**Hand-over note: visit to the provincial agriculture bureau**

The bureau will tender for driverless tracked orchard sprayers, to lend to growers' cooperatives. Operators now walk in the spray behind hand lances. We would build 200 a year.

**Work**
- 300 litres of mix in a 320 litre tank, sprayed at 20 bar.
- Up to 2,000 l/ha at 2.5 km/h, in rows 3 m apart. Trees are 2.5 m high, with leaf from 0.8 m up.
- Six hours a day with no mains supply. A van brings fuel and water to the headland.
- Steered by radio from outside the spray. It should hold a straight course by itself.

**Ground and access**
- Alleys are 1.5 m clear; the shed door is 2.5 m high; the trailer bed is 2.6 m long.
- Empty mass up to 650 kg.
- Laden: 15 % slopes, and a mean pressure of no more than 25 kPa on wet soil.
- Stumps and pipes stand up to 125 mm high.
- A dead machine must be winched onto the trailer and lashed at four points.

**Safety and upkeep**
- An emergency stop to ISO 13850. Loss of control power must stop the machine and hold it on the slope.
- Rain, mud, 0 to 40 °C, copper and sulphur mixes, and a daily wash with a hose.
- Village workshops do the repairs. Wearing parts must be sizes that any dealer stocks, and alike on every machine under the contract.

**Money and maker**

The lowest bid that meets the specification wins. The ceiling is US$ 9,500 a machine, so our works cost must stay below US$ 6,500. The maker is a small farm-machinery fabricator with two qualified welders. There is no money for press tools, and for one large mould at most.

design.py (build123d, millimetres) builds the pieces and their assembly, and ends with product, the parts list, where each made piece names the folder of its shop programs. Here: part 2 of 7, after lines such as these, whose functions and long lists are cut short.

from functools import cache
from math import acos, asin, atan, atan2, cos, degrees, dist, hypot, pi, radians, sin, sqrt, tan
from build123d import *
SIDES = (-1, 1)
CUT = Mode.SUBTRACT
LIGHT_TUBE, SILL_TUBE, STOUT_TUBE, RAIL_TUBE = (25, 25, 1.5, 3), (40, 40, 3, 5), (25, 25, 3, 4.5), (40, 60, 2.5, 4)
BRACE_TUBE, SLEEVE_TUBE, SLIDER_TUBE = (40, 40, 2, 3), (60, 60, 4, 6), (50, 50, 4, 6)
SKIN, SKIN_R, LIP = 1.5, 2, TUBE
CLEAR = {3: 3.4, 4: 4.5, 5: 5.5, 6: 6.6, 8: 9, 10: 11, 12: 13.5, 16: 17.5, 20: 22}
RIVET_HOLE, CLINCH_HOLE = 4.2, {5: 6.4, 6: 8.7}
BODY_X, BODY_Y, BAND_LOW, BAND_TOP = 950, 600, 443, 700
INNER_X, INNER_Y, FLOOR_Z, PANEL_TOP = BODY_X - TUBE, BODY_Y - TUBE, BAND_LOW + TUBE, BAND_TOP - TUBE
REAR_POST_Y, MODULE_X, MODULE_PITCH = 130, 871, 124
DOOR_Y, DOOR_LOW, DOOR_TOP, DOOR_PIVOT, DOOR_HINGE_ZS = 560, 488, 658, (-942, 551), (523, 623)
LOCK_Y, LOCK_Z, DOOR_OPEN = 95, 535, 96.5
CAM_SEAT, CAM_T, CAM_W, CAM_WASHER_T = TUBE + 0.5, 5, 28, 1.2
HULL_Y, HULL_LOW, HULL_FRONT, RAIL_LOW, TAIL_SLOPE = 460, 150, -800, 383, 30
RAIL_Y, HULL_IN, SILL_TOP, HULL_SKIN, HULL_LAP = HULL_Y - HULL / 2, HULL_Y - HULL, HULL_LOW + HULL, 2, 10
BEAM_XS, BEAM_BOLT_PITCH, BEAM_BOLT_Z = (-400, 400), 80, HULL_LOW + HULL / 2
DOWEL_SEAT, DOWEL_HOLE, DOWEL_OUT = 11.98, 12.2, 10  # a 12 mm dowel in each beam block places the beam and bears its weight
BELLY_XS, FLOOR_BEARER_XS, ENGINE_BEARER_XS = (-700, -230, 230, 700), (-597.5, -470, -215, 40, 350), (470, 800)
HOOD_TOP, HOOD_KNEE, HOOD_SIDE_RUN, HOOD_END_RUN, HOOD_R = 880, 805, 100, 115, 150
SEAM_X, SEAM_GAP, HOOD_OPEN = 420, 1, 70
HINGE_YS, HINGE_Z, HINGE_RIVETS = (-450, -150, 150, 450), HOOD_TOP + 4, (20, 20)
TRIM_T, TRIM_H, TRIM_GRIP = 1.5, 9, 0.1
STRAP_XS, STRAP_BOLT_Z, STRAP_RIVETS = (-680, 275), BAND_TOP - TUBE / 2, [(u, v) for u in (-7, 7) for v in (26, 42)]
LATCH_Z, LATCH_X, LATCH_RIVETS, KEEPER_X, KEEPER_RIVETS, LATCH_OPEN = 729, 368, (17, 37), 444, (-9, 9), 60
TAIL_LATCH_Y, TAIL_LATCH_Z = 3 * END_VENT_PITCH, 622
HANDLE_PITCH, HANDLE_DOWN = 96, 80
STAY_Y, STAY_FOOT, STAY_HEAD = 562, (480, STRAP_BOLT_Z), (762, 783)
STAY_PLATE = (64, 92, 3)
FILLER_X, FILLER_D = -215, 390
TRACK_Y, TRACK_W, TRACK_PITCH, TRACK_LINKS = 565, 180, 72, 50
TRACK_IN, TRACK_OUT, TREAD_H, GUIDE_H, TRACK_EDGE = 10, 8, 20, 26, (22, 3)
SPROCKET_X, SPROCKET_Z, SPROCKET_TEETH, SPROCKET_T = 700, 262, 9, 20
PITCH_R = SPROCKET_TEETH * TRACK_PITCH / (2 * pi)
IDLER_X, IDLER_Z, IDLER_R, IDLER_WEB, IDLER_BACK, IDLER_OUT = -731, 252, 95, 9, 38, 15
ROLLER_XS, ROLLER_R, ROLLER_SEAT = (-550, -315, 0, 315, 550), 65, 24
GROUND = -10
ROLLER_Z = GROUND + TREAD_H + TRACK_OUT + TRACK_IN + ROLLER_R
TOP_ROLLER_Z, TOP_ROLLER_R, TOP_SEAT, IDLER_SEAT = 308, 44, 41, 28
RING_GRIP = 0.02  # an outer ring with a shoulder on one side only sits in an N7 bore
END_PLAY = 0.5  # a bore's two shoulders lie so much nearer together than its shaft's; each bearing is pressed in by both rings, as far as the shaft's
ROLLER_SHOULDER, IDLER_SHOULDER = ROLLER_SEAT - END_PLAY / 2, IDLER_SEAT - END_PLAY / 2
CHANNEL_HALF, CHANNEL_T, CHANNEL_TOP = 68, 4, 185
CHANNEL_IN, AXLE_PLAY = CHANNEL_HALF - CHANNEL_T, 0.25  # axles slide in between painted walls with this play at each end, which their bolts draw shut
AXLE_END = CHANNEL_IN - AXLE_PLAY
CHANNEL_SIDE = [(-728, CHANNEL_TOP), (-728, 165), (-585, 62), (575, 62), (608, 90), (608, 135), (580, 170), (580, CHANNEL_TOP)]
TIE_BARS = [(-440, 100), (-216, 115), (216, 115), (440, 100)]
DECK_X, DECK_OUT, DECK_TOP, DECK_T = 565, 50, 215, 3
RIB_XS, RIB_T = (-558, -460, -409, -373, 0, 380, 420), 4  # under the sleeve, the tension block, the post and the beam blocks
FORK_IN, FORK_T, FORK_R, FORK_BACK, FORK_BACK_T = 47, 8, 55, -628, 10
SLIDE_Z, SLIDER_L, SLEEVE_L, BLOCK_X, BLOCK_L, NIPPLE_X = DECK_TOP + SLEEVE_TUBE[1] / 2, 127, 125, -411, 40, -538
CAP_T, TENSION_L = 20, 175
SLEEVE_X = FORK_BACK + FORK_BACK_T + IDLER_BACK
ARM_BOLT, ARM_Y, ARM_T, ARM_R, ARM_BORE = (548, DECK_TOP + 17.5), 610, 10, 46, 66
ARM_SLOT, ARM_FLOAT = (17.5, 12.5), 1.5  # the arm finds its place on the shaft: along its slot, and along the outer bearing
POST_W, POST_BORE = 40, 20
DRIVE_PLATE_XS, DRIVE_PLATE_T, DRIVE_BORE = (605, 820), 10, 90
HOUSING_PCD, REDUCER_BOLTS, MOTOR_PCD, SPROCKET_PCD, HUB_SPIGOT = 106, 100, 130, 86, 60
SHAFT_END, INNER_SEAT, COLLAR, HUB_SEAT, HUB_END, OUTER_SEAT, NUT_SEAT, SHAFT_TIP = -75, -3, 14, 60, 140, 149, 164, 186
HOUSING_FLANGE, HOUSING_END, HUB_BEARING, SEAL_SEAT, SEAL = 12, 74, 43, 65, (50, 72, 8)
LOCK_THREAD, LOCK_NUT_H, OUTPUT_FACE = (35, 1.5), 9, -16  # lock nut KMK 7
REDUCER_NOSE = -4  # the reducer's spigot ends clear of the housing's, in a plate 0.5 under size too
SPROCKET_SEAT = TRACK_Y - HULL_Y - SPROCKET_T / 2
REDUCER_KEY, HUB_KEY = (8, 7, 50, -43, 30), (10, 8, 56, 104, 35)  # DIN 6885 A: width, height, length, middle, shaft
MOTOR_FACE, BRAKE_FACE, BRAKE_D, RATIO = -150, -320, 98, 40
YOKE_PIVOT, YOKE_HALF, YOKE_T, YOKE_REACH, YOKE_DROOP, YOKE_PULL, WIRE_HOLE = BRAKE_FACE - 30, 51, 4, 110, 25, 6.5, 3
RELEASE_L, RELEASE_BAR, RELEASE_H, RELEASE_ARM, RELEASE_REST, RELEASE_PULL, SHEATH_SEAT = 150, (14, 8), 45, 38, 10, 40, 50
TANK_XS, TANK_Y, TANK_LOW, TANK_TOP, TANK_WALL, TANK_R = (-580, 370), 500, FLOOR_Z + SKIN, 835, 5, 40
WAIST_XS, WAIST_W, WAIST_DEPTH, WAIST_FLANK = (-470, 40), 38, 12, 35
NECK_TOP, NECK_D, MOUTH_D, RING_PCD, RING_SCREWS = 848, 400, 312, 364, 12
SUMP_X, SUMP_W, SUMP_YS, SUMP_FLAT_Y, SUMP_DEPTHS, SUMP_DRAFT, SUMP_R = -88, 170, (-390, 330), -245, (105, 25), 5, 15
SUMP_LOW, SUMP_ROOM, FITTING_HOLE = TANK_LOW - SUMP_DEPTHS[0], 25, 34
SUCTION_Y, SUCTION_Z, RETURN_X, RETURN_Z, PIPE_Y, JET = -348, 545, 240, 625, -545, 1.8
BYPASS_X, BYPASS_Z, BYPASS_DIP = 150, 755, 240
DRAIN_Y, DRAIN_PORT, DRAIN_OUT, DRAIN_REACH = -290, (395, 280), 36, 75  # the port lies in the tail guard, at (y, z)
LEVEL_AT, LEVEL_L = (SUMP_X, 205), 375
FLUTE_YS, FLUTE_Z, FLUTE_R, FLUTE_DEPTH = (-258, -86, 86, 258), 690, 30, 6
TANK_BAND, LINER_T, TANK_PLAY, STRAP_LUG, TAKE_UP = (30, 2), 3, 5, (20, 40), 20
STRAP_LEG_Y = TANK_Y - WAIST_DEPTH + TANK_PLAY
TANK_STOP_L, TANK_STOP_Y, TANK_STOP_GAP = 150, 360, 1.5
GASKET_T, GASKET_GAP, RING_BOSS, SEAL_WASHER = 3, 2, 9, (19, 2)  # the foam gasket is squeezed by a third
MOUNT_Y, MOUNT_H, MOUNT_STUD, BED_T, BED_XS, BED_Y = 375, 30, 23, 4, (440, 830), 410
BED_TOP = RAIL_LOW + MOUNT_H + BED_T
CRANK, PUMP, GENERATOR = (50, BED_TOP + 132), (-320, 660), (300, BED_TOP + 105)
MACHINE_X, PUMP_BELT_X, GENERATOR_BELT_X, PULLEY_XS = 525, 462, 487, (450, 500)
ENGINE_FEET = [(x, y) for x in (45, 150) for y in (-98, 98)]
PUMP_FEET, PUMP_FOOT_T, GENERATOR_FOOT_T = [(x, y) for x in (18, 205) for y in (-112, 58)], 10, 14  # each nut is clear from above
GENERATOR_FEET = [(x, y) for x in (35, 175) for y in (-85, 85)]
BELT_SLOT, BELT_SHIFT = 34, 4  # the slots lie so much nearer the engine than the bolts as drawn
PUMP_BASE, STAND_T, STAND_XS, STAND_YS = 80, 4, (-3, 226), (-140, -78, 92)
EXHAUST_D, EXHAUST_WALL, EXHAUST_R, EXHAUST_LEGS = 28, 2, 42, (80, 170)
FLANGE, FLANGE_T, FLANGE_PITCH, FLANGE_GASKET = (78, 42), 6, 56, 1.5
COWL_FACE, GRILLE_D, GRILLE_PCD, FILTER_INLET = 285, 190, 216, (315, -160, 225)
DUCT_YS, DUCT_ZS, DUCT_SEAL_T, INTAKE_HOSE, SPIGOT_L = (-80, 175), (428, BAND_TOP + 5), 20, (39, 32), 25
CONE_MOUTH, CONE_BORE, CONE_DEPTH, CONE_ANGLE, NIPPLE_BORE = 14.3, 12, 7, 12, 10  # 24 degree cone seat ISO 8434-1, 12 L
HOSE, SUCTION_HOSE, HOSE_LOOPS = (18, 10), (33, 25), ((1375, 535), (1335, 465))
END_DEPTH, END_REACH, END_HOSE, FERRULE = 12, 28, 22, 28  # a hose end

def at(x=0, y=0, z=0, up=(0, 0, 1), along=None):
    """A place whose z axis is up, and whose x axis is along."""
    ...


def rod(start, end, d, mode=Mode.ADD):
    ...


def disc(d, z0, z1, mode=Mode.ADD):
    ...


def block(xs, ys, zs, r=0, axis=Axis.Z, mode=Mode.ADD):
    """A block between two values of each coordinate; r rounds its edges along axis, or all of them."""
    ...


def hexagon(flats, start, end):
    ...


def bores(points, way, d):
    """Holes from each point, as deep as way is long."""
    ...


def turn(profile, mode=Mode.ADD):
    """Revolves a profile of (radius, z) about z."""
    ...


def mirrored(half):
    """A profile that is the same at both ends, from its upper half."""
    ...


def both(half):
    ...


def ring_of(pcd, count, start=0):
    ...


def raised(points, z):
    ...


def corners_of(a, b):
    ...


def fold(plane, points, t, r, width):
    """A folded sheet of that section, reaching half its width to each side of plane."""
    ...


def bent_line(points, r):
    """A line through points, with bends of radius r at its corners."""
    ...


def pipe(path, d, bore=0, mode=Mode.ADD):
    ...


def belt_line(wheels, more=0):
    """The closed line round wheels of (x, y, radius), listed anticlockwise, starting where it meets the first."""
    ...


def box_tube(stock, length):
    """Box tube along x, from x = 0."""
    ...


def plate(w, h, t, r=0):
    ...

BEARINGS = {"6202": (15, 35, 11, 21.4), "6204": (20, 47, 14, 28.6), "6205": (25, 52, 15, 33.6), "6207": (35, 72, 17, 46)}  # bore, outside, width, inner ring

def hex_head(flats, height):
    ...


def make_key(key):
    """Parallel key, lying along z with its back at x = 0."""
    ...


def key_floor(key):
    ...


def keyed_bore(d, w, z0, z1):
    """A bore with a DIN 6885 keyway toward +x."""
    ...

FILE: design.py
def make_corner_trim():
    """Rubber channel on a corner's lower edge; its lips grip the sheet."""
    inner, outer = HOOD_R - SKIN, HOOD_R
    with BuildPart() as p:
        with BuildSketch(Plane.XZ):
            Polygon((inner - TRIM_T, 0), (outer + TRIM_T, 0), (outer + TRIM_T, TRIM_H - 1), (outer - TRIM_GRIP, TRIM_H), (outer, TRIM_T), (inner, TRIM_T), (inner + TRIM_GRIP, TRIM_H), (inner - TRIM_T, TRIM_H - 1), align=None)
        revolve(axis=Axis.Z, revolution_arc=90)
    return p.part


def make_hood_strap():
    with BuildPart() as p:
        with BuildSketch():
            with Locations((0, 18)):
                RectangleRounded(28, 64, 4)
            Circle(CLEAR[8] / 2, mode=CUT)
            with Locations(STRAP_RIVETS):
                Circle(RIVET_HOLE / 2, mode=CUT)
        extrude(amount=SKIN)
    return p.part


def hinge_leaf(way, knuckles):
    """Half of a butt hinge along y, with its pin on the origin."""
    with BuildPart() as p:
        block((way * 4.5, way * 30), both(30), (-4, -2.5))
        for ys in knuckles:
            rod((0, ys[0], 0), (0, ys[1], 0), 7.6)
            block((0, way * 5), ys, (-3.6, -2.5))
        rod((0, -30, 0), (0, 30, 0), 4 if way < 0 else 4.1, Mode.ADD if way < 0 else CUT)
        bores([(way * HINGE_RIVETS[0], v, -4) for v in both(HINGE_RIVETS[1])], (0, 0, 2), RIVET_HOLE)
    return p.part


def make_hinge_fixed_leaf():
    return hinge_leaf(-1, [(-30, -15.1), (15.1, 30)])


def make_hinge_moving_leaf():
    return hinge_leaf(1, [(-15, 15)])


def make_handle():
    half = HANDLE_PITCH / 2
    with BuildPart() as p:
        pipe(bent_line([(-half, 0, 0), (-half, 0, 32), (half, 0, 32), (half, 0, 0)], 12), 10)
        for u in both(half):
            block((u - 10, u + 10), both(20), (0, 3), 3)
        bores([(u, 0, 0) for u in both(half)], (0, 0, 12), 5)
    return p.part


LATCH_PIVOT_H = 9


def make_latch_base():
    with BuildPart() as p:
        block((-7, 45), both(13), (0, SKIN))
        block(both(5), both(6), (0, LATCH_PIVOT_H + 4), 2, Axis.Y)
        rod((0, -12, LATCH_PIVOT_H), (0, 12, LATCH_PIVOT_H), 4)
        bores([(u, 0, 0) for u in LATCH_RIVETS], (0, 0, SKIN), RIVET_HOLE)
    return p.part


def latch_lever(keeper):
    """The toggle's lever and bail, drawn as one; the bail lies round the hook of a keeper so far from the pivot."""
    hook = keeper - 12
    with BuildPart() as p:
        for side in SIDES:
            block((-5, 46), (side * 6.1, side * 12), (5, 15), 3, Axis.Y)
        block((10, 46), both(12), (13, 16))
        pipe(bent_line([(34, -11, 9), (34, -17, 9), (hook + 4.2, -17, 9), (hook + 4.2, 17, 9), (34, 17, 9), (34, 11, 9)], 3), 4)
        rod((0, -12, LATCH_PIVOT_H), (0, 12, LATCH_PIVOT_H), 4.1, CUT)
    return p.part


def make_latch_lever():
    return latch_lever(KEEPER_X - LATCH_X)


def make_tail_latch_lever():
    return latch_lever(LATCH_Z - TAIL_LATCH_Z)


def make_latch_keeper():
    with BuildPart() as p:
        block((-14, 7), both(15), (0, SKIN), 2)
        block((-14, -10), both(5), (0, 12))
        bores([(0, v, 0) for v in KEEPER_RIVETS], (0, 0, SKIN), RIVET_HOLE)
    return p.part


def stay_head(angle):
    """Where the stay's upper pin lies with the hood open by angle."""
    dx, dz, a = STAY_HEAD[0] - SEAM_X, STAY_HEAD[1] - HINGE_Z, radians(angle)
    return SEAM_X + dx * cos(a) - dz * sin(a), HINGE_Z + dx * sin(a) + dz * cos(a)


STAY_L = dist(STAY_FOOT, STAY_HEAD)
STAY_STROKE, STAY_BODY = dist(STAY_FOOT, stay_head(HOOD_OPEN)) - STAY_L, 260


def stay_eye(z):
    rod((0, -4, z), (0, 4, z), 18)
    rod((0, -4, z), (0, 4, z), 8.1, CUT)


def make_stay_cylinder():
    with BuildPart() as p:
        disc(7, 6, 16)
        disc(18, 14, STAY_BODY)
        stay_eye(0)
        disc(15, 20, STAY_BODY - 12, CUT)
        disc(8.1, 20, STAY_BODY, CUT)
    return p.part


def make_stay_rod():
    piston = STAY_BODY - 12 - STAY_STROKE
    with BuildPart() as p:
        disc(14.9, piston - 10, piston)
        disc(8, piston, STAY_L - 12)
        disc(7, STAY_L - 12, STAY_L - 6)
        stay_eye(STAY_L)
    return p.part


def stay_pin(reach, foot):
    """Welded on at z = 0; the stay's eye runs on it at reach."""
    seat, thread = reach - 4.2, reach + 4.2
    with BuildPart() as p:
        turn([(0, 0), (foot / 2, 0), (foot / 2, 2.5), (7, 2.5), (7, seat - 0.5), (6.5, seat), (4, seat), (4, thread), (2.3, thread), (2.3, thread + 2), (3, thread + 2), (3, thread + 9.4), (2.4, thread + 10), (0, thread + 10)])
    return p.part


def make_lower_stay_pin():
    return stay_pin(INNER_Y - STAY_Y, 16)


def make_upper_stay_pin():
    return stay_pin(BODY_Y - SKIN - STAY_PLATE[2] - STAY_Y, 24)


def make_stay_plate():
    """Spreads the stay's push over the hood's skirt."""
    return plate(*STAY_PLATE, 4)


def make_door_hinge_post():
    """Fixed half of a concealed weld-on hinge; the pin is z, +x points into the body and +y to the corner post."""
    reach = INNER_Y - DOOR_PIVOT[1]
    with BuildPart() as p:
        block((12, 17), (-4, reach), both(16))
        block((10, 17), (reach - 5, reach), both(16))
        for zs in ((-16, -8.1), (8.1, 16)):
            block((0, 14), both(4), zs)
            disc(10, *zs)
        disc(5, -16, 16)
    return p.part


def make_door_hinge_leaf():
    back = -BODY_X + SKIN - DOOR_PIVOT[0]
    with BuildPart() as p:
        disc(10, -8, 8)
        block((back, back + 3), (-35, 0), both(8))
        disc(5.1, -8, 8, CUT)
    return p.part


def make_lock_case():
    with BuildPart() as p:
        block(both(14), (-16, 66), (0, 4), 8)
        disc(20, -16, 0)
        disc(10.1, -16, 4, CUT)
    return p.part


def make_lock_handle():
    """Handle and spindle, with a square for the cam."""
    end = 0.1 - CAM_SEAT - CAM_T
    with BuildPart() as p:
        disc(10, -CAM_SEAT, 6)
        disc(16, -CAM_SEAT, -16.1)
        block(both(4), both(4), (end, -CAM_SEAT))
        block(both(9), (-10, 62), (4.1, 14), 5)
        disc(5, end, end + 13, CUT)
    return p.part


def make_cam_washer():
    with BuildPart() as p:
        disc(15, 0, CAM_WASHER_T)
        disc(5.3, 0, CAM_WASHER_T, CUT)
    return p.part


def make_lock_cam():
    """Reaches down behind the front rail."""
    reach = LOCK_Z - FLOOR_Z + 12
    with BuildPart() as p:
        with BuildSketch():
            with Locations((0, CAM_W / 4 - reach / 2)):
                SlotOverall(reach + CAM_W / 2, CAM_W, rotation=90)
            Rectangle(8.3, 8.3, mode=CUT)
        extrude(amount=-CAM_T)
    return p.part

# ---------------------------------------------------------------- running gear

TRACK_WHEELS = [
    (SPROCKET_X, SPROCKET_Z, PITCH_R),
    (0, TOP_ROLLER_Z, TOP_ROLLER_R + TRACK_IN),
    (IDLER_X, IDLER_Z, IDLER_R + TRACK_IN),
    (ROLLER_XS[0], ROLLER_Z, ROLLER_R + TRACK_IN),
    (ROLLER_XS[-1], ROLLER_Z, ROLLER_R + TRACK_IN),
]


def track_stations(first):
    """A place at each pitch along the track's cords: x along them, z outward."""
    edges = belt_line(TRACK_WHEELS)
    pitch, places = sum(e.length for e in edges) / TRACK_LINKS, []
    for k in range(TRACK_LINKS):
        s = (k + first) * pitch
        for edge in edges:
            if s <= edge.length:
                break
            s -= edge.length
        point, way = edge @ (s / edge.length), edge % (s / edge.length)
        places.append(at(point.X, 0, point.Y, (way.Y, 0, -way.X), (way.X, 0, way.Y)))
    return places


def make_tread_lug():
    """One of a pair of cleats: a bar that slopes down to the track's edge, with a head at its inner end."""
    top, edge = TRACK_OUT + TREAD_H, TRACK_W / 2 - 1
    outline = lambda z, more, end: Wire.make_polygon([(-9 - more, 20 - more, z), (24 + more, 20 - more, z), (24 + more, 33 + more, z), (9 + more, 41 + more, z), (9 + more, end, z), (-9 - more, end, z)])
    return Solid.make_loft([outline(TRACK_OUT - 7, 5, edge), outline(top, 0, edge - 19)], ruled=True)


def make_guide_lug():
    outline = lambda z, half, ys: Wire.make_polygon([(-half, ys[0], z), (half, ys[0], z), (half, ys[1], z), (-half, ys[1], z)])
    return Solid.make_loft([outline(4 - TRACK_IN, 17, (13.5, 29.5)), outline(-TRACK_IN - GUIDE_H, 10, (17, 26))], ruled=True)


@cache
def make_track():
    lugs = [make_tread_lug(), make_guide_lug()]
    with BuildPart() as p:
        band = Face(Wire(belt_line(TRACK_WHEELS, TRACK_OUT)), [Wire(belt_line(TRACK_WHEELS, -TRACK_IN))])
        extrude(Plane.XZ * band, amount=TRACK_W / 2, both=True)
        rebate = Plane.XZ * Face(Wire(belt_line(TRACK_WHEELS, TRACK_EDGE[1] - TRACK_IN)))
        for side in SIDES:  # the belt is thinner beside the rollers' path
            extrude(Pos(0, side * TRACK_W / 2, 0) * rebate, amount=TRACK_EDGE[0], both=True, mode=CUT)
        window = Solid.make_box(42, 26, 40, Plane((-21, -13, -20)))
        add([place * window for place in track_stations(0.5)], mode=CUT)
        add([place * Rot(0, 0, a) * lug for place in track_stations(0) for lug in lugs for a in (0, 180)])
        block(both(BODY_X), both(TRACK_W), (GROUND - TREAD_H, GROUND), mode=CUT)  # the ground presses the cleats flat
    return p.part


def sprocket_phase():
    """The angle of the tooth that sits in the track's first window."""
    window = track_stations(0.5)[0].position
    return degrees(atan2(window.Z - SPROCKET_Z, window.X - SPROCKET_X))


def make_roller_channel():
    with BuildPart() as p:
        fold(Plane.YZ, [(CHANNEL_HALF, 50), (CHANNEL_HALF, CHANNEL_TOP), (-CHANNEL_HALF, CHANNEL_TOP), (-CHANNEL_HALF, 50)], CHANNEL_T, CHANNEL_T, 1600)
        with BuildSketch(Plane.XZ):
            Polygon(*CHANNEL_SIDE, align=None)
            with Locations([(x, ROLLER_Z) for x in ROLLER_XS]):
                Circle(6.25, mode=CUT)
            with Locations(TIE_BARS):
                Circle(CLEAR[10] / 2, mode=CUT)
        extrude(amount=CHANNEL_HALF, both=True, mode=Mode.INTERSECT)
        block((-760, -605), both(30), (CHANNEL_TOP - CHANNEL_T, CHANNEL_TOP), 10, mode=CUT)  # the idler's slot
        bores([(s * 95 * k, 0, CHANNEL_TOP) for s in SIDES for k in (1, 2, 3)], (0, 0, -CHANNEL_T), 70)  # mud falls out through these
    return p.part


def make_beam_deck():
    inner = HULL_Y + HULL_SKIN + 2 - TRACK_Y
    with BuildPart() as p:
        fold(Plane.YZ, [(DECK_OUT, CHANNEL_TOP), (DECK_OUT, DECK_TOP), (inner, DECK_TOP)], DECK_T, DECK_T, 2 * DECK_X)
    return p.part


RIB_SIZE = (CHANNEL_HALF + DECK_OUT - 2 * DECK_T - 1, DECK_TOP - DECK_T - CHANNEL_TOP)


def make_deck_rib():
    return plate(*RIB_SIZE, RIB_T)


BEAM_BLOCK = (BEAM_BOLT_PITCH + 36, TRACK_Y - CHANNEL_HALF - HULL_Y - HULL_SKIN, 60)


def make_beam_block():
    length, w, h = BEAM_BLOCK
    z = BEAM_BOLT_Z - (DECK_TOP - DECK_T - h / 2)
    with BuildPart() as p:
        Box(length, w, h)
        bores([(u, -w / 2, z) for u in both(BEAM_BOLT_PITCH / 2)], (0, w, 0), 12)
        bores([(0, -w / 2, z)], (0, w, 0), DOWEL_SEAT)
    return p.part


def make_tension_sleeve():
    with BuildPart() as p:
        add(box_tube(SLEEVE_TUBE, SLEEVE_L))
        bores([(NIPPLE_X - SLEEVE_X, 0, SLEEVE_TUBE[1] / 2)], (0, 0, -6), 6)
    return p.part


def make_grease_nipple():
    with BuildPart() as p:
        hexagon(9, (0, 0, 0), (0, 0, 4))
        turn([(0, -3.8), (3, -3.8), (3, 4), (2.2, 8), (3.2, 11), (2.2, 13), (0, 13)])
    return p.part


def make_tension_block():
    with BuildPart() as p:
        block((0, BLOCK_L), both(25), (0, 58))
        bores([(0, 0, SLIDE_Z - DECK_TOP)], (BLOCK_L, 0, 0), CLEAR[20] - 1)
    return p.part


def make_roller_post():
    """Its +y is outboard, where the axle is pressed in."""
    half, z = POST_W / 2, TOP_ROLLER_Z - DECK_TOP
    with BuildPart() as p:
        block(both(half), both(half), (0, z + 15))
        bores([(0, -half, z)], (0, POST_W, 0), POST_BORE)
        add(Solid.make_cone(POST_BORE / 2 + 0.5, POST_BORE / 2, 0.5, Plane((0, half, z), z_dir=(0, -1, 0))), mode=CUT)
    return p.part


ARM_BLOCK_L = ARM_Y - HULL_Y - 10


def make_arm_block():
    with BuildPart() as p:
        block(both(17.5), both(17.5), (-ARM_BLOCK_L, 0))
        tapped_end(12, 0, -1)
    return p.part


TAP_DEPTH = {10: 24, 12: 26, 16: 30}


def tapped_end(d, z, way):
    """A blind tapped hole on the axis, from the face at z."""
    core, depth = {10: 8.5, 12: 10.2, 16: 14}[d] / 2, TAP_DEPTH[d]
    turn([(0, z), (d / 2, z), (d / 2, z + way * depth), (core, z + way * depth), (core, z + way * (depth + 6)), (0, z + way * (depth + 6 + 0.36 * core))], CUT)


def axle(seat_d, shoulder_d, shoulder, end, thread):
    with BuildPart() as p:
        turn(mirrored([(shoulder_d / 2, shoulder), (seat_d / 2, shoulder), (seat_d / 2, end - 1), (seat_d / 2 - 0.6, end), (0, end)]))
        for side in SIDES:
            tapped_end(thread, side * end, -side)
    return p.part


def make_roller_axle():
    return axle(20, 25, ROLLER_SEAT, AXLE_END, 12)


def make_idler_axle():
    return axle(25, 30, IDLER_SEAT, FORK_IN - AXLE_PLAY, 16)


def make_top_axle():
    """It slips into the post as far as its land, and is pressed home against its collar."""
    end, half, land, slip = TOP_SEAT + 10.8, POST_W / 2, POST_BORE / 2 + 0.02, POST_BORE / 2 - 0.25
    with BuildPart() as p:
        turn([(0, -end), (6.9, -end), (7.5, 1 - end), (7.5, -TOP_SEAT), (slip, -TOP_SEAT), (slip, -half), (land, 2 - half), (land, half), (12.5, half), (12.5, half + 9), (slip, half + 9), (slip, TOP_SEAT),
              (7.5, TOP_SEAT), (7.5, end - 1), (6.9, end), (0, end)])
        for side in SIDES:
            tapped_end(10, side * end, -side)
    return p.part


def make_tie_bar():
    with BuildPart() as p:
        turn(mirrored([(10, AXLE_END - 0.5), (9.5, AXLE_END), (0, AXLE_END)]))
        for side in SIDES:
            tapped_end(10, side * AXLE_END, -side)
    return p.part


def make_roller():
    """Twin wheel that straddles the track's guide lugs; the waist and the dished sides stay as cast."""
    face, r, seat = ROLLER_SEAT + 14, ROLLER_R, (BEARINGS["6204"][1] - RING_GRIP) / 2
    with BuildPart() as p:
        turn(mirrored([(30, 23), (33, 26.5), (r, 31), (r, 57.5), (r - 1.5, 59), (r - 6, 59), (r - 7, face + 3), (r - 10, face), (24, face), (seat, face - 0.5), (seat, ROLLER_SHOULDER), (20, ROLLER_SHOULDER)]))
    return p.part


def make_idler():
    """Its rim runs between the guide lugs."""
    face, r, seat = IDLER_SEAT + 15, IDLER_R, (BEARINGS["6205"][1] - RING_GRIP) / 2
    with BuildPart() as p:
        turn(mirrored([(r, 9), (r - 3, 12), (r - 14, 12), (r - 20, IDLER_WEB / 2), (44, IDLER_WEB / 2), (36, 14), (34, face), (26.5, face), (seat, face - 0.5), (seat, IDLER_SHOULDER), (22.5, IDLER_SHOULDER)]))
    return p.part


def make_top_roller():
    """One wheel; its bearing stands on z = 0."""
    r, seat = TOP_ROLLER_R, (BEARINGS["6202"][1] - RING_GRIP) / 2
    with BuildPart() as p:
        turn([(14, -10), (r - 1, -10), (r, -9), (r, 12), (r - 1, 13), (18, 13), (seat, 12.5), (seat, 0), (14, 0)])
    return p.part


def mud_shield(bore, sleeve, rim, length):
    """Spaces a bearing's inner ring from the wall, and covers its seal with a narrow gap."""
    with BuildPart() as p:
        turn([(bore / 2, 0), (sleeve / 2, 0), (sleeve / 2, 1), (rim / 2, 1), (rim / 2, 3), (sleeve / 2, 3), (sleeve / 2, length), (bore / 2, length)])
    return p.part


def make_roller_shield():
    return mud_shield(20.2, 26, 50, AXLE_END - ROLLER_SEAT - 14)


def make_idler_shield():
    return mud_shield(25.2, 32, 56, FORK_IN - AXLE_PLAY - IDLER_SEAT - 15)


def make_fork_cheek():
    with BuildPart() as p:
        with BuildSketch():
            Circle(FORK_R)
            Rectangle(FORK_BACK - IDLER_X, 2 * FORK_R, align=(Align.MIN, Align.CENTER))
            Circle(8.25, mode=CUT)
        extrude(amount=FORK_T / 2, both=True)
    return p.part


def make_fork_back():
    return plate(2 * (FORK_IN + FORK_T + 2), 2 * FORK_R + 4, FORK_BACK_T, 3)


def make_fork_shank():
    return box_tube(SLIDER_TUBE, SLIDER_L)


def make_shank_cap():
    with BuildPart() as p:
        add(plate(46, 46, CAP_T, 4))
        disc(20, 0, CAP_T, CUT)
    return p.part


def make_sprocket():
    root, tip = PITCH_R - TRACK_IN, PITCH_R + 9
    foot = sqrt(root**2 - 17**2)
    with BuildPart() as p:
        with BuildSketch() as outline:
            Circle(root)
            with PolarLocations(0, SPROCKET_TEETH):
                Polygon((foot - 5, -17), (foot, -17), (tip, -7), (tip, 7), (foot, 17), (foot - 5, 17), align=None)
            fillet(outline.vertices(), 4)
            Circle(HUB_SPIGOT / 2, mode=CUT)
        extrude(amount=SPROCKET_T)
        bores(ring_of(SPROCKET_PCD, 6, 30), (0, 0, SPROCKET_T), CLEAR[10])
    return p.part


def make_sprocket_hub():
    """Its nose clamps the second bearing's inner ring, and the seal runs on it."""
    spigot, seat = HUB_SPIGOT / 2 - 0.02, SPROCKET_SEAT
    with BuildPart() as p:
        turn([(17.5, HUB_SEAT + 0.5), (18, HUB_SEAT), (22.5, HUB_SEAT), (SEAL[0] / 2, HUB_SEAT + 4), (SEAL[0] / 2, seat - 14), (54, seat - 14), (55, seat - 13), (55, seat), (spigot, seat),
              (spigot, seat + SPROCKET_T), (27, seat + SPROCKET_T + 3), (27, HUB_END - 1), (26, HUB_END), (18, HUB_END), (17.5, HUB_END - 0.5)])
        keyed_bore(35, HUB_KEY[0], HUB_SEAT, HUB_END)
        bores([(x, y, seat) for x, y in ring_of(SPROCKET_PCD, 6, 30)], (0, 0, -14), 10)
    return p.part


def make_sprocket_shaft():
    """Both inner rings are clamped against the collar, and the housing's two shoulders hold the shaft, one each way."""
    hub, seat, thread, start = (HUB_KEY[4] - 0.04) / 2, 17.505, LOCK_THREAD[0] / 2, INNER_SEAT - LOCK_NUT_H - 1  # f7, k5
    with BuildPart() as p:
        turn([(0, SHAFT_END), (14, SHAFT_END), (14.99, SHAFT_END + 1), (14.99, start), (thread - 1, start), (thread, start + 1), (thread, INNER_SEAT + 2), (seat, INNER_SEAT + 2.5), (seat, COLLAR),
              (21, COLLAR), (21, HUB_BEARING), (seat, HUB_BEARING), (seat, HUB_SEAT - 1),
              (hub, HUB_SEAT), (hub, HUB_END - 2), (hub - 1, HUB_END - 1), (12.5, HUB_END - 1), (12.5, NUT_SEAT - 4), (12, NUT_SEAT - 3), (10, NUT_SEAT - 3), (10, SHAFT_TIP - 1), (9, SHAFT_TIP), (0, SHAFT_TIP)])
        for key in (REDUCER_KEY, HUB_KEY):
            with Locations((key_floor(key), 0, key[3])):
                add(make_key(key), mode=CUT)
    return p.part


def make_shaft_nut():
    with BuildPart() as p:
        add(hex_head(30, 14))
        disc(28, 14, 20)
        disc(20, 0, 20, CUT)
    return p.part


def make_bearing_nut():
    """Its face, z = 0, bears on the inner ring alone."""
    with BuildPart() as p:
        turn([(LOCK_THREAD[0] / 2, 0), (22, 0), (26, 2.3), (26, LOCK_NUT_H), (LOCK_THREAD[0] / 2, LOCK_NUT_H)])
        with PolarLocations(26, 4):
            Box(4, 5, 2 * LOCK_NUT_H, mode=CUT)  # for the hook spanner
    return p.part


def make_hub_spacer():
    with BuildPart() as p:
        turn([(12.6, HUB_END), (24, HUB_END), (24, HUB_END + 3), (16, HUB_END + 3), (16, OUTER_SEAT), (12.6, OUTER_SEAT)])
    return p.part


def make_bearing_housing():
    """Its two 6207 carry the sprocket without the outer arm: 4.3 kN on the sprocket is 9.3 kN on the nearer one, which is pressed in by both rings as far as the shaft's collar."""
    spigot, ring = DRIVE_BORE / 2 - 0.02, BEARINGS["6207"][1] / 2
    tight = ring - RING_GRIP / 2
    with BuildPart() as p:
        turn([(ring, INNER_SEAT + 0.5), (ring + 0.5, INNER_SEAT), (spigot - 0.5, INNER_SEAT), (spigot, INNER_SEAT + 0.5), (spigot, 0), (63, 0), (63, HOUSING_FLANGE - 1), (62, HOUSING_FLANGE),
              (45, HOUSING_FLANGE), (43, HOUSING_FLANGE + 2), (43, HOUSING_END - 1), (42, HOUSING_END), (ring + 0.5, HOUSING_END), (tight, HOUSING_END - 1),
              (tight, HUB_BEARING - END_PLAY), (32, HUB_BEARING - END_PLAY), (32, COLLAR), (ring, COLLAR)])
        bores(ring_of(HOUSING_PCD, 4), (0, 0, HOUSING_FLANGE), CLEAR[8])
    return p.part


def make_shaft_seal():
    lip, rim, w = SEAL[0] / 2, SEAL[1] / 2 + 0.03, SEAL[2]
    with BuildPart() as p:
        turn([(lip, 0), (rim, 0), (rim, w), (lip, w), (lip, w - 2), (lip + 3, w / 2), (lip, 2)])
    return p.part


def make_outer_arm():
    """Steadies the shaft's end against the track's pull; the bearing housing takes the loads across it."""
    nose, foot = ARM_BOLT[0] - SPROCKET_X, ARM_BOLT[1] - SPROCKET_Z
    with BuildPart() as p:
        with BuildSketch():
            Circle(ARM_R)
            Polygon((0, -ARM_R), (0, ARM_R), (-92, ARM_R), (nose + 26, foot + 24), (nose - 19, foot + 16), (nose - 19, -ARM_R), align=None)
            Circle(ARM_BORE / 2, mode=CUT)
            with Locations((nose, foot)):
                SlotOverall(*ARM_SLOT, rotation=degrees(atan(foot / nose)), mode=CUT)
        extrude(amount=ARM_T / 2, both=True)
    return p.part


def make_arm_boss():
    """The bearing's outer ring floats in an H7 bore; the lip behind it keeps mud out."""
    seat, face, ring, lip = ARM_BORE / 2 + 0.04, ARM_Y + ARM_T - HULL_Y, BEARINGS["6205"][1] / 2 + 0.01, OUTER_SEAT - ARM_FLOAT
    with BuildPart() as p:
        turn([(22.5, lip - 2.5), (seat - 1, lip - 2.5), (seat, lip - 0.5), (seat, face), (40, face), (40, face + 6), (39, face + 7), (26.5, face + 7), (ring, face + 6.5), (ring, lip), (22.5, lip)])
    return p.part


def make_reducer_case():
    face = -DRIVE_PLATE_T
    with BuildPart() as p:
        disc(DRIVE_BORE - 0.04, face, REDUCER_NOSE)
        block(both(61), both(61), (face - 12, face), 10)
        disc(114, MOTOR_FACE + 14, face)
        with Locations(Rot(0, 0, 45)):
            block(both(56), both(56), (MOTOR_FACE, MOTOR_FACE + 14), 10)
        rod((-50, 0, -70), (-66, 0, -70), 14)  # oil plug and breather
        turn([(0, REDUCER_NOSE), (31, REDUCER_NOSE), (31, OUTPUT_FACE), (25.05, OUTPUT_FACE), (25.05, -39.9), (46, -39.9), (46, -120.1), (17.55, -120.1), (17.55, MOTOR_FACE + 3), (40, MOTOR_FACE + 3), (40, MOTOR_FACE), (0, MOTOR_FACE)], CUT)
        bores([(x, y, face) for x, y in corners_of(REDUCER_BOLTS, REDUCER_BOLTS)], (0, 0, -12), CLEAR[10])
        bores([(x, y, MOTOR_FACE) for x, y in ring_of(MOTOR_PCD, 4)], (0, 0, 14), 8)
    return p.part


def make_reducer_output():
    """The planet carrier, with its hollow shaft."""
    with BuildPart() as p:
        disc(50, -40, OUTPUT_FACE)
        disc(88, -96, -40)
        keyed_bore(30, REDUCER_KEY[0], SHAFT_END - 2, 0)
    return p.part


def make_reducer_input():
    with BuildPart() as p:
        disc(35, MOTOR_FACE + 5, -120)
        disc(60, -120, -96.2)
        keyed_bore(19, 6, MOTOR_FACE, MOTOR_FACE + 42)
    return p.part


def make_motor_stator():
    with BuildPart() as p:
        disc(79.96, MOTOR_FACE, MOTOR_FACE + 3)
        with Locations(Rot(0, 0, 45)):
            block(both(56), both(56), (MOTOR_FACE - 10, MOTOR_FACE), 10)
        ribs = [(r, MOTOR_FACE - 25 - 14 * k - dz) for k in range(9) for r, dz in ((50, 0), (54, 1), (54, 6), (50, 7))]
        turn([(0, MOTOR_FACE - 10), (50, MOTOR_FACE - 10), *ribs, (50, BRAKE_FACE), (0, BRAKE_FACE)])
        with Locations(Rot(0, 0, -45)):
            block((-72, -45), both(22), (BRAKE_FACE + 5, BRAKE_FACE + 60), 4, Axis.X)  # terminal box
        bores([(x, y, MOTOR_FACE) for x, y in ring_of(MOTOR_PCD, 4)], (0, 0, -10), CLEAR[8])
        disc(20.1, BRAKE_FACE, MOTOR_FACE + 3, CUT)
        disc(57, BRAKE_FACE + 24.9, MOTOR_FACE - 24.9, CUT)
    return p.part


def make_motor_rotor():
    with BuildPart() as p:
        disc(20, BRAKE_FACE - 30, MOTOR_FACE + 3)
        disc(18.98, MOTOR_FACE, MOTOR_FACE + 40)
        block((0, 12), both(3), (MOTOR_FACE + 8, MOTOR_FACE + 38))  # its key
        disc(56, BRAKE_FACE + 25, MOTOR_FACE - 25)
        disc(76, BRAKE_FACE - 12, BRAKE_FACE - 4)  # brake disc
    return p.part

def make_motor_brake():
    r = BRAKE_D / 2
    with BuildPart() as p:
        turn([(42, BRAKE_FACE), (r, BRAKE_FACE), (r, BRAKE_FACE - 42), (45, BRAKE_FACE - 46), (0, BRAKE_FACE - 46), (0, BRAKE_FACE - 33), (13, BRAKE_FACE - 33), (13, BRAKE_FACE - 12.3), (42, BRAKE_FACE - 12.3)])
        for side in SIDES:  # the pivots of its hand release
            for y0, y1, d in ((r - 2, YOKE_HALF - 0.1, 12), (r, YOKE_HALF + YOKE_T + 2, 8), (YOKE_HALF + YOKE_T + 0.1, YOKE_HALF + YOKE_T + 2, 12)):
                rod((0, side * y0, YOKE_PIVOT), (0, side * y1, YOKE_PIVOT), d)
    return p.part


def make_brake_lever():
    """The brake's hand release, about its pivots. Pulled away from the motor, it lifts the armature; let go, the brake's springs bring it back."""
    with BuildPart() as p:
        fold(Plane.XY, [(-9, YOKE_HALF), (YOKE_HALF, YOKE_HALF), (YOKE_HALF, -YOKE_HALF), (-9, -YOKE_HALF)], YOKE_T, 40, 14)
        block((YOKE_HALF + 1, YOKE_REACH + 8), both(7), both(3))
        bores([(0, -2 * YOKE_HALF, 0)], (0, 4 * YOKE_HALF, 0), 8.1)
        bores([(YOKE_REACH, 0, -3)], (0, 0, 6), WIRE_HOLE)
    return p.part


def make_release_base():
    """Screwed to a side panel's inner face, z = 0: the lever's pivot, its ratchet with two stops, and the seat of the Bowden cable's sheath."""
    low, high = (RELEASE_H + w for w in both(RELEASE_BAR[1] / 2 + 0.1))
    clear = degrees(asin((RELEASE_BAR[0] / 2 + 3.05) / 28))
    with BuildPart() as p:
        block(both(12), both(MODULE_PITCH / 2 + 10), (0, 12), 4)
        for d, z0, z1 in ((24, 0, low), (68, low - 4, low), (10, low, high), (16, high, high + 3)):
            disc(d, z0, z1)
        for angle in (RELEASE_REST - clear, RELEASE_REST + RELEASE_PULL + clear):
            x, y = ring_of(56, 1, 180 - angle)[0]
            rod((x, y, low), (x, y, high), 6)
        block((-RELEASE_ARM - 7, 0), (-SHEATH_SEAT, 8 - SHEATH_SEAT), (0, 12))
        block((-RELEASE_ARM - 7, 7 - RELEASE_ARM), (-SHEATH_SEAT, 8 - SHEATH_SEAT), (0, high + 2))
        bores([(-RELEASE_ARM, -SHEATH_SEAT, RELEASE_H)], (0, 8, 0), WIRE_HOLE)
        bores([(0, v, 0) for v in both(MODULE_PITCH / 2)], (0, 0, 12), 5)
    return p.part


def make_release_lever():
    """Lies along -x from its pivot."""
    w, t = RELEASE_BAR
    with BuildPart() as p:
        disc(28, *both(t / 2))
        block((-RELEASE_L / 2, 0), both(w / 2), both(t / 2))
        rod((-RELEASE_L, 0, 0), (5 - RELEASE_L / 2, 0, 0), 20)
        disc(10.1, *both(t / 2), CUT)
    return p.part


# ---------------------------------------------------------------- tank


def tank_form(inset):
    """The tank's outside, or what lies inset from it. Its floor is flat, so that all of it drains to the sump."""
    slant, floor = inset * tan(radians(22.5)), TANK_LOW + inset
    with BuildPart() as p:
        block((TANK_XS[0] + inset, TANK_XS[1] - inset), both(TANK_Y - inset), (floor, TANK_TOP - inset), TANK_R - inset, None)
        add(tank_sump(inset))
        fillet(p.faces().filter_by(Plane.XY).filter_by_position(Axis.Z, floor - 0.01, floor + 0.01)[0].inner_wires()[0].edges(), 6 + inset)
        with Locations((FILLER_X, 0, 0)):
            rise = NECK_TOP - TANK_TOP + 12
            add(Solid.make_cone(NECK_D / 2 + rise - slant, NECK_D / 2 - slant, rise, Plane.XY.offset(NECK_TOP - inset - rise)))
        fillet(p.faces().filter_by(GeomType.CONE).sort_by(Face.area)[-1].edges().filter_by(lambda e: e.geom_type != GeomType.LINE and e.center().Z < TANK_TOP - inset + 1), 6 + inset)
        add([tank_waist(x, inset) for x in WAIST_XS], mode=CUT)
        add([flute for y in FLUTE_YS for flute in tank_flutes(y, inset)], mode=CUT)
        bores([(TANK_XS[0], y, FLUTE_Z) for y in both(TANK_Y + FLUTE_R - FLUTE_DEPTH)], (TANK_XS[1] - TANK_XS[0], 0, 0), 2 * (FLUTE_R + inset))
    return p.part


def tank_sump(inset):
    """Drafted walls that reach up into the tank."""
    lean, top, shallow = tan(radians(SUMP_DRAFT)), TANK_LOW + 40, TANK_LOW - SUMP_DEPTHS[1]
    wall = lambda rim, out, z: (rim + out * (z - TANK_LOW) * lean, z)
    (y0, y1), (x0, x1) = SUMP_YS, (SUMP_X + u for u in both(SUMP_W / 2))
    across = [wall(y0, -1, top), wall(y0, -1, SUMP_LOW), (SUMP_FLAT_Y, SUMP_LOW), wall(y1, 1, shallow), wall(y1, 1, top)]
    along = [wall(x0, -1, top + 10), wall(x0, -1, SUMP_LOW - 10), wall(x1, 1, SUMP_LOW - 10), wall(x1, 1, top + 10)]
    with BuildPart() as p:
        for plane, outline, mode in ((Plane.YZ, across, Mode.ADD), (Plane.XZ, along, Mode.INTERSECT)):
            with BuildSketch(plane):
                Polygon(*outline, align=None)
                if inset:
                    offset(amount=-inset, kind=Kind.INTERSECTION)
            extrude(amount=TANK_Y, both=True, mode=mode)
        fillet(p.edges() - p.faces().sort_by(Axis.Z)[-1].edges(), SUMP_R - inset)
    return p.part


def tank_waist(x, inset):
    """The groove for a strap, over the tank's top and down both sides."""
    y, z, low = TANK_Y - WAIST_DEPTH, TANK_TOP - WAIST_DEPTH, TANK_LOW - 10
    half, high = WAIST_W / 2 + inset * tan(radians(WAIST_FLANK / 2)), 2 * WAIST_DEPTH
    rim = half + high / tan(radians(WAIST_FLANK))
    section = Face(Wire.make_polygon([(x + u, inset - y - v, low) for u, v in ((-half, 0), (half, 0), (rim, high), (-rim, high))]))
    section = section.fillet_2d(8 + inset, section.vertices().sort_by(Axis.Y)[2:])
    return Solid.sweep(section, bent_line([(x, -y, low), (x, -y, z), (x, y, z), (x, y, low)], TANK_R - WAIST_DEPTH))


def tank_flutes(y, inset):
    """A stiffening flute up the tank's ends and over its top; the inner ones stop short of the neck."""
    out = FLUTE_R - FLUTE_DEPTH
    (x0, x1), low, top = (x + s * out for x, s in zip(TANK_XS, SIDES)), TANK_LOW - 10, TANK_TOP + out
    fore, aft = [(x0, y, low), (x0, y, top)], [(x1, y, top), (x1, y, low)]
    ways = [fore + aft] if abs(y) > NECK_D / 2 else [fore + [(WAIST_XS[0], y, top)], [(WAIST_XS[1], y, top)] + aft]
    paths = [bent_line(way, TANK_R + out) for way in ways]
    return [Solid.sweep(Face(Wire.make_circle(FLUTE_R + inset, Plane(path @ 0, z_dir=path % 0))), path) for path in paths]


RING_HOLES = ring_of(RING_PCD, RING_SCREWS)


def make_tank():
    with BuildPart() as p:
        add(tank_form(0))
        add(tank_form(TANK_WALL), mode=CUT)
        bores([(FILLER_X, 0, NECK_TOP)], (0, 0, -10), MOUTH_D)
        bores([(FILLER_X + x, y, NECK_TOP) for x, y in RING_HOLES], (0, 0, -10), CLEAR[5])
        bores([(*LEVEL_AT, TANK_TOP)], (0, 0, -10), 16.5)
        bores([(SUMP_X, -TANK_Y, SUCTION_Z), (BYPASS_X, -TANK_Y, BYPASS_Z)], (0, 10, 0), FITTING_HOLE)
        bores([(SUMP_X, DRAIN_Y, SUMP_LOW)], (0, 0, 10), FITTING_HOLE)
        bores([(RETURN_X, -TANK_Y, RETURN_Z)], (0, 10, 0), 18.5)
    return p.part


def tank_hoop(off, t):
    """A band over the tank, so far outside the liner's inner face."""
    y, z, low = STRAP_LEG_Y + off, TANK_TOP - WAIST_DEPTH + off, TANK_LOW + TAKE_UP
    with BuildPart() as p:
        fold(Plane.YZ, [(-y, low), (-y, z), (y, z), (y, low)], t, TANK_R - WAIST_DEPTH + off, TANK_BAND[0])
    return p.part


def make_tank_strap():
    return tank_hoop(LINER_T, TANK_BAND[1])


def make_strap_liner():
    """The strap presses it 0.3 into the tank."""
    return tank_hoop(-0.3, LINER_T + 0.3)


def make_strap_lug():
    """Welded to a strap's end; its bolt pulls the strap tight."""
    w, h = STRAP_LUG
    with BuildPart() as p:
        block(both(w / 2), both(w / 2), (0, h))
        disc(CLEAR[10], 0, h, CUT)
    return p.part


LID_THREAD, LID_SEAT = (330, 8), 24


def make_filler_ring():
    with BuildPart() as p:
        turn([(150, 0), (191, 0), (191, 5), (174, 5), (174, LID_SEAT), (165, LID_SEAT), (165, 4), (150, 4)])
        for x, y in RING_HOLES:  # the screws come tight on these
            rod((x, y, -GASKET_GAP), (x, y, 0), RING_BOSS)
        bores(raised(RING_HOLES, -GASKET_GAP), (0, 0, 10), CLEAR[5])
    return p.part


def make_ring_gasket():
    with BuildPart() as p:
        disc(382, 0, GASKET_T)
        disc(MOUTH_D + 4, 0, GASKET_T, CUT)
        bores(RING_HOLES, (0, 0, GASKET_T), RING_BOSS + 0.5)
    return p.part


def make_ring_washer():
    with BuildPart() as p:
        disc(SEAL_WASHER[0], 0, SEAL_WASHER[1])
        disc(5.3, 0, SEAL_WASHER[1], CUT)
    return p.part


def make_tank_stop():
    """Keeps the tank from sliding, on a slope or when the brakes close."""
    return box_tube(LIGHT_TUBE, TANK_STOP_L)


def make_lid_seal():
    with BuildPart() as p:
        turn([(165.2, 0), (177, 0), (177, 3), (165.2, 3)])
    return p.part


def make_filler_lid():
    """Standing on its seal at z = 0."""
    with BuildPart() as p:
        turn([(160, -17), (165, -17), (165, 0), (186, 0), (186, 5), (182, 8), (150, 13), (70, 17), (0, 18), (0, 14), (70, 13), (160, 7)])
        for k in range(4):
            grip = Face(Wire.make_polygon([(55, 0, 15), (160, 0, 9), (153, 0, 36), (62, 0, 38)]))
            extrude(Rot(0, 0, 90 * k) * grip.fillet_2d(5, grip.vertices().sort_by(Axis.Z)[2:]), amount=7, both=True)
        turn([(0, 15), (30, 15), (28, 26), (0, 28)])  # breather cap
    return p.part


def make_filler_basket():
    with BuildPart() as p:
        turn([(158, 0), (158, 2), (146, 2), (128, -198), (0, -198), (0, -200), (130, -200), (148, 0)])
        add([Rot(0, 0, 30 * k) * Solid.make_box(40, 36, 150, Plane((120, -18, -180))) for k in range(12)], mode=CUT)  # mesh panels
    return p.part


def cone_seat(mouth, way):
    """The seat in a nipple's end that a hose end's nose seals in."""
    taper = (CONE_MOUTH - CONE_BORE) / 2 / tan(radians(CONE_ANGLE))
    profile = [(0, 0), (CONE_MOUTH / 2, 0), (CONE_BORE / 2, taper), (CONE_BORE / 2, CONE_DEPTH), (0, CONE_DEPTH)]
    add(at(*mouth, way) * Solid.revolve(Face(Wire.make_polygon([(r, 0, z) for r, z in profile])), 360, Axis.Z), mode=CUT)


TANK_THREAD, FITTING_TAIL, SOCKET_REACH = (33.25, 2.309), TANK_WALL + 28, -PIPE_Y - TANK_Y  # G1
RETURN_TAIL = SOCKET_REACH + TANK_WALL - END_REACH + END_DEPTH


def tank_fitting(d, bore, tail, *dip):
    """Put in from inside; z = 0 is the tank wall's inner face. Its dip tube runs through those points, with x downward."""
    path = bent_line([(0, 0, tail), *(dip or [(0, 0, -5)])], 24)
    with BuildPart() as p:
        disc(d + 18, -5, 0)
        pipe(path, d)
        pipe(path, bore, mode=CUT)
    return p.part


def make_suction_fitting():
    """Draws from 12 above the sump's bottom."""
    reach = TANK_Y - TANK_WALL + SUCTION_Y
    return tank_fitting(TANK_THREAD[0], 25, FITTING_TAIL, (0, 0, -reach), (SUCTION_Z - SUMP_LOW - TANK_WALL - 12, 0, -reach))


def make_drain_fitting():
    return tank_fitting(TANK_THREAD[0], 25, FITTING_TAIL)


def make_bypass_fitting():
    """Open to the full bore; it ends near the floor, so that the relief valve's stream raises no foam."""
    return tank_fitting(TANK_THREAD[0], 25, FITTING_TAIL, (0, 0, -40), (BYPASS_DIP, 0, -40))


def make_return_fitting():
    """Its jet, fed at the spray's pressure, sweeps the floor from the rear left corner, 25 above it."""
    foot, aim = Vector(RETURN_Z - TANK_LOW - TANK_WALL - 25, 0, -32), Vector(0, -1, -1).normalized()
    with BuildPart() as p:
        add(tank_fitting(HOSE_THREAD[0], NIPPLE_BORE, RETURN_TAIL, (0, 0, -32), foot, foot + aim * 45))
        add(Solid.make_cone(9, 5, 14, Plane(foot + aim * 45, z_dir=aim)))
        rod(foot + aim * 45, foot + aim * 60, JET, CUT)
        cone_seat((0, 0, RETURN_TAIL), (0, 0, -1))
    return p.part


def back_nut(d, flats, height):
    with BuildPart() as p:
        add(hex_head(flats, height))
        disc(d, 0, height, CUT)
    return p.part


def make_suction_nut():
    return back_nut(TANK_THREAD[0], 46, 9)


def make_back_nut():
    return back_nut(18, 24, 7)


def make_gland_nut():
    return back_nut(16, 20, 5)


def make_weld_nut():
    return back_nut(8, 14, 6.5)


BARB, BARB_D = 32, 25.6  # the hose is stretched over it; its teeth are left plain


def make_suction_elbow():
    """G1 socket toward -z, hose barb toward +x."""
    with BuildPart() as p:
        disc(42, -33, -12)
        path = bent_line([(0, 0, -17), (0, 0, 0), (30 + BARB, 0, 0)], 16)
        pipe(path, BARB_D)
        rod((24, 0, 0), (30, 0, 0), 34)
        pipe(path, 20, mode=CUT)
        disc(TANK_THREAD[0], -33, -17, CUT)
    return p.part


def worm_clip(d):
    with BuildPart() as p:
        disc(d + 1.6, -6, 6)
        rod((d / 2 + 4, -11, 0), (d / 2 + 4, 11, 0), 8)
        disc(d, -6, 6, CUT)
    return p.part


def make_hose_clip():
    return worm_clip(SUCTION_HOSE[0])


def make_intake_clip():
    return worm_clip(INTAKE_HOSE[0])


def make_hose_hanger():
    """Screwed up into an engine bearer, whose underside is z = 0."""
    ring = (-10, 0, HANGER_DROP), (10, 0, HANGER_DROP)
    with BuildPart() as p:
        disc(8, -14, 0)
        hexagon(13, (0, 0, 0), (0, 0, HANGER_DROP - SUCTION_HOSE[0] / 2))
        rod(*ring, SUCTION_HOSE[0] + 8)
        rod(*ring, SUCTION_HOSE[0], CUT)
    return p.part


def make_level_sensor():
    """Put in from inside; z = 0 is the tank wall's inner face."""
    with BuildPart() as p:
        hexagon(27, (0, 0, -6), (0, 0, 0))
        disc(16, 0, 16)
        disc(12, -LEVEL_L, 0)
    return p.part


STRAINER_L, STRAINER_FOOT, STRAINER_FEET = 150, BAND_LOW - SUCTION_Z, [(14, 40), (46, 40)]


def ball_seat(x):
    """A valve's stem boss, the room for its ball, and its lever's two stops."""
    rod((x, 0, 12), (x, 0, 28), 20)
    add(Pos(x, 0, 0) * Solid.make_sphere(18.05), mode=CUT)
    rod((x, 0, 0), (x, 0, 28), 10.1, CUT)
    block((x - 16, x - 10), (-8, -5.1), (20, 34))
    block((x + 5.1, x + 8), (10, 16), (15, 34))


def make_strainer():
    """Suction strainer with a ball valve at its inlet; the flow runs along x, and the screen lifts out under the cap."""
    with BuildPart() as p:
        rod((-BARB, 0, 0), (STRAINER_L + BARB, 0, 0), BARB_D)
        rod((0, 0, 0), (STRAINER_L, 0, 0), 46)
        with Locations((105, 0, 0)):
            add(Solid.make_cylinder(27, 118, Plane.XY.offset(-88)))
        hexagon(41, (105, 0, 30), (105, 0, 42))
        block((0, 60), (10, 16), (STRAINER_FOOT, -10))
        block((0, 60), (10, 50), (STRAINER_FOOT, STRAINER_FOOT + 5))
        bores([(x, y, STRAINER_FOOT) for x, y in STRAINER_FEET], (0, 0, 5), CLEAR[6])
        rod((-BARB, 0, 0), (STRAINER_L + BARB, 0, 0), 20, CUT)
        rod((105, 0, -84), (105, 0, 20), 46, CUT)
        ball_seat(30)
    return p.part


DRAIN_BODY = 60


def make_drain_valve():
    """About its ball, outside the tail guard. Its hose tail points outboard along x, and the lever opens away from it."""
    wall = (-DRAIN_REACH, 0, -DRAIN_OUT)
    inlet = (-DRAIN_REACH, 0, TANK_WALL - FITTING_TAIL - SKIN - DRAIN_OUT)
    way = bent_line([inlet, (-DRAIN_REACH, 0, 0), (DRAIN_BODY / 2 + BARB, 0, 0)], 22)
    with BuildPart() as p:
        pipe(bent_line([inlet, (-DRAIN_REACH, 0, 0), (0, 0, 0)], 22), TANK_THREAD[0])
        rod((0, 0, 0), way @ 1, BARB_D)
        rod((-DRAIN_BODY / 2, 0, 0), (DRAIN_BODY / 2, 0, 0), 46)
        hexagon(46, wall, (-DRAIN_REACH, 0, 8 - DRAIN_OUT))
        pipe(way, 20, mode=CUT)
        ball_seat(0)
    return p.part


def make_valve_ball():
    with BuildPart() as p:
        Sphere(18)
        disc(10, 0, 34)
        block((-60, 0), both(5), (28.1, 34))
        rod((-20, 0, 0), (20, 0, 0), 20, CUT)
    return p.part


# ---------------------------------------------------------------- engine, pump and generator

BED_MOUNTS = [(x, y) for x in ENGINE_BEARER_XS for y in both(MOUNT_Y)]
STAND_H = PUMP[1] - PUMP_BASE - BED_TOP


def make_engine_bed():
    """Both long edges are folded down; z = 0 is its underside."""
    x0, x1 = BED_XS
    with BuildPart() as p:
        fold(Plane.XZ, [(x1, -24), (x1, BED_T), (x0, BED_T), (x0, -24)], BED_T, BED_T, 2 * BED_Y)
        with BuildSketch():
            with Locations(BED_MOUNTS):
                Circle(CLEAR[8] / 2)
            for y in (CRANK[0], PUMP[0], GENERATOR[0], (CRANK[0] + PUMP[0]) / 2 - 15):  # oil drain and lightening
                with Locations((MACHINE_X + 100, y)):
                    RectangleRounded(170, 110, 15)
            with Locations([(MACHINE_X + x, CRANK[0] + y) for x, y in ENGINE_FEET]):
                Circle(CLEAR[10] / 2)
            with Locations([(MACHINE_X + x, GENERATOR[0] + y - BELT_SHIFT) for x, y in GENERATOR_FEET]):
                SlotOverall(BELT_SLOT, CLEAR[8], rotation=90)  # to tension the belt
        extrude(amount=BED_T, mode=CUT)
    return p.part


def make_rubber_mount():
    with BuildPart() as p:
        turn([(0, -MOUNT_STUD), (4, -MOUNT_STUD), (4, 0), (20, 0), (20, MOUNT_H), (4, MOUNT_H), (4, MOUNT_H + MOUNT_STUD), (0, MOUNT_H + MOUNT_STUD)])
    return p.part


def make_pump_stand():
    """A leg before and behind the pump; its top overhangs the bed's left edge."""
    (x0, x1), (top_y, foot_y, inner_y) = STAND_XS, STAND_YS
    with BuildPart() as p:
        fold(Plane.XZ, [(x1, 0), (x1, STAND_H), (x0, STAND_H), (x0, 0)], STAND_T, STAND_T, -2 * top_y)
        with BuildSketch(Plane.YZ):
            Polygon((foot_y, 0), (inner_y, 0), (inner_y, STAND_H), (top_y, STAND_H), (top_y, STAND_H - 25), align=None)
        extrude(amount=x1, both=True, mode=Mode.INTERSECT)
        with BuildSketch(Plane.XY.offset(STAND_H)):
            with Locations([(x, y + BELT_SHIFT) for x, y in PUMP_FEET]):
                SlotOverall(BELT_SLOT, CLEAR[8], rotation=90)  # to tension the belt; it keeps the bolt's square neck from turning
            with Locations(((x0 + x1) / 2, (top_y + inner_y) / 2)):
                RectangleRounded(130, 160, 15)
        extrude(amount=-STAND_T, mode=CUT)
        block((x0, x1), (foot_y + 25, inner_y - 30), (30, STAND_H - 40), 15, Axis.X, CUT)
    return p.part


def make_cup_bolt():
    with BuildPart() as p:
        turn([(0, -30), (3.4, -30), (4, -29.4), (4, 0), (10, 0), (10, 0.8), (6, 3.6), (0, 4.8)])
        block(both(4), both(4), (-2.8, 0))
    return p.part


ENGINE_SHAFT = 25
EXHAUST_PORT, CYLINDER_TILT, EXHAUST_BORE = (25, -195, 11), 25, EXHAUST_D - 2 * EXHAUST_WALL
PORT_FLANGE, FLANGE_HOLES = at(*EXHAUST_PORT, (0, 0, -1), (0, 1, 0)), [(u, 0) for u in both(FLANGE_PITCH / 2)]
PORT_HOLES = [tuple((PORT_FLANGE * Pos(*hole)).position) for hole in FLANGE_HOLES]
GRILLE_HOLES = [(COWL_FACE, y, z) for y, z in ring_of(GRILLE_PCD, 3, 90)]


def flange(t, bore, hole):
    """The two-bolt exhaust flange, from z = 0."""
    with BuildPart() as p:
        with BuildSketch():
            SlotOverall(*FLANGE)
            Circle(bore / 2, mode=CUT)
            with Locations(FLANGE_HOLES):
                Circle(hole / 2, mode=CUT)
        extrude(amount=t)
    return p.part
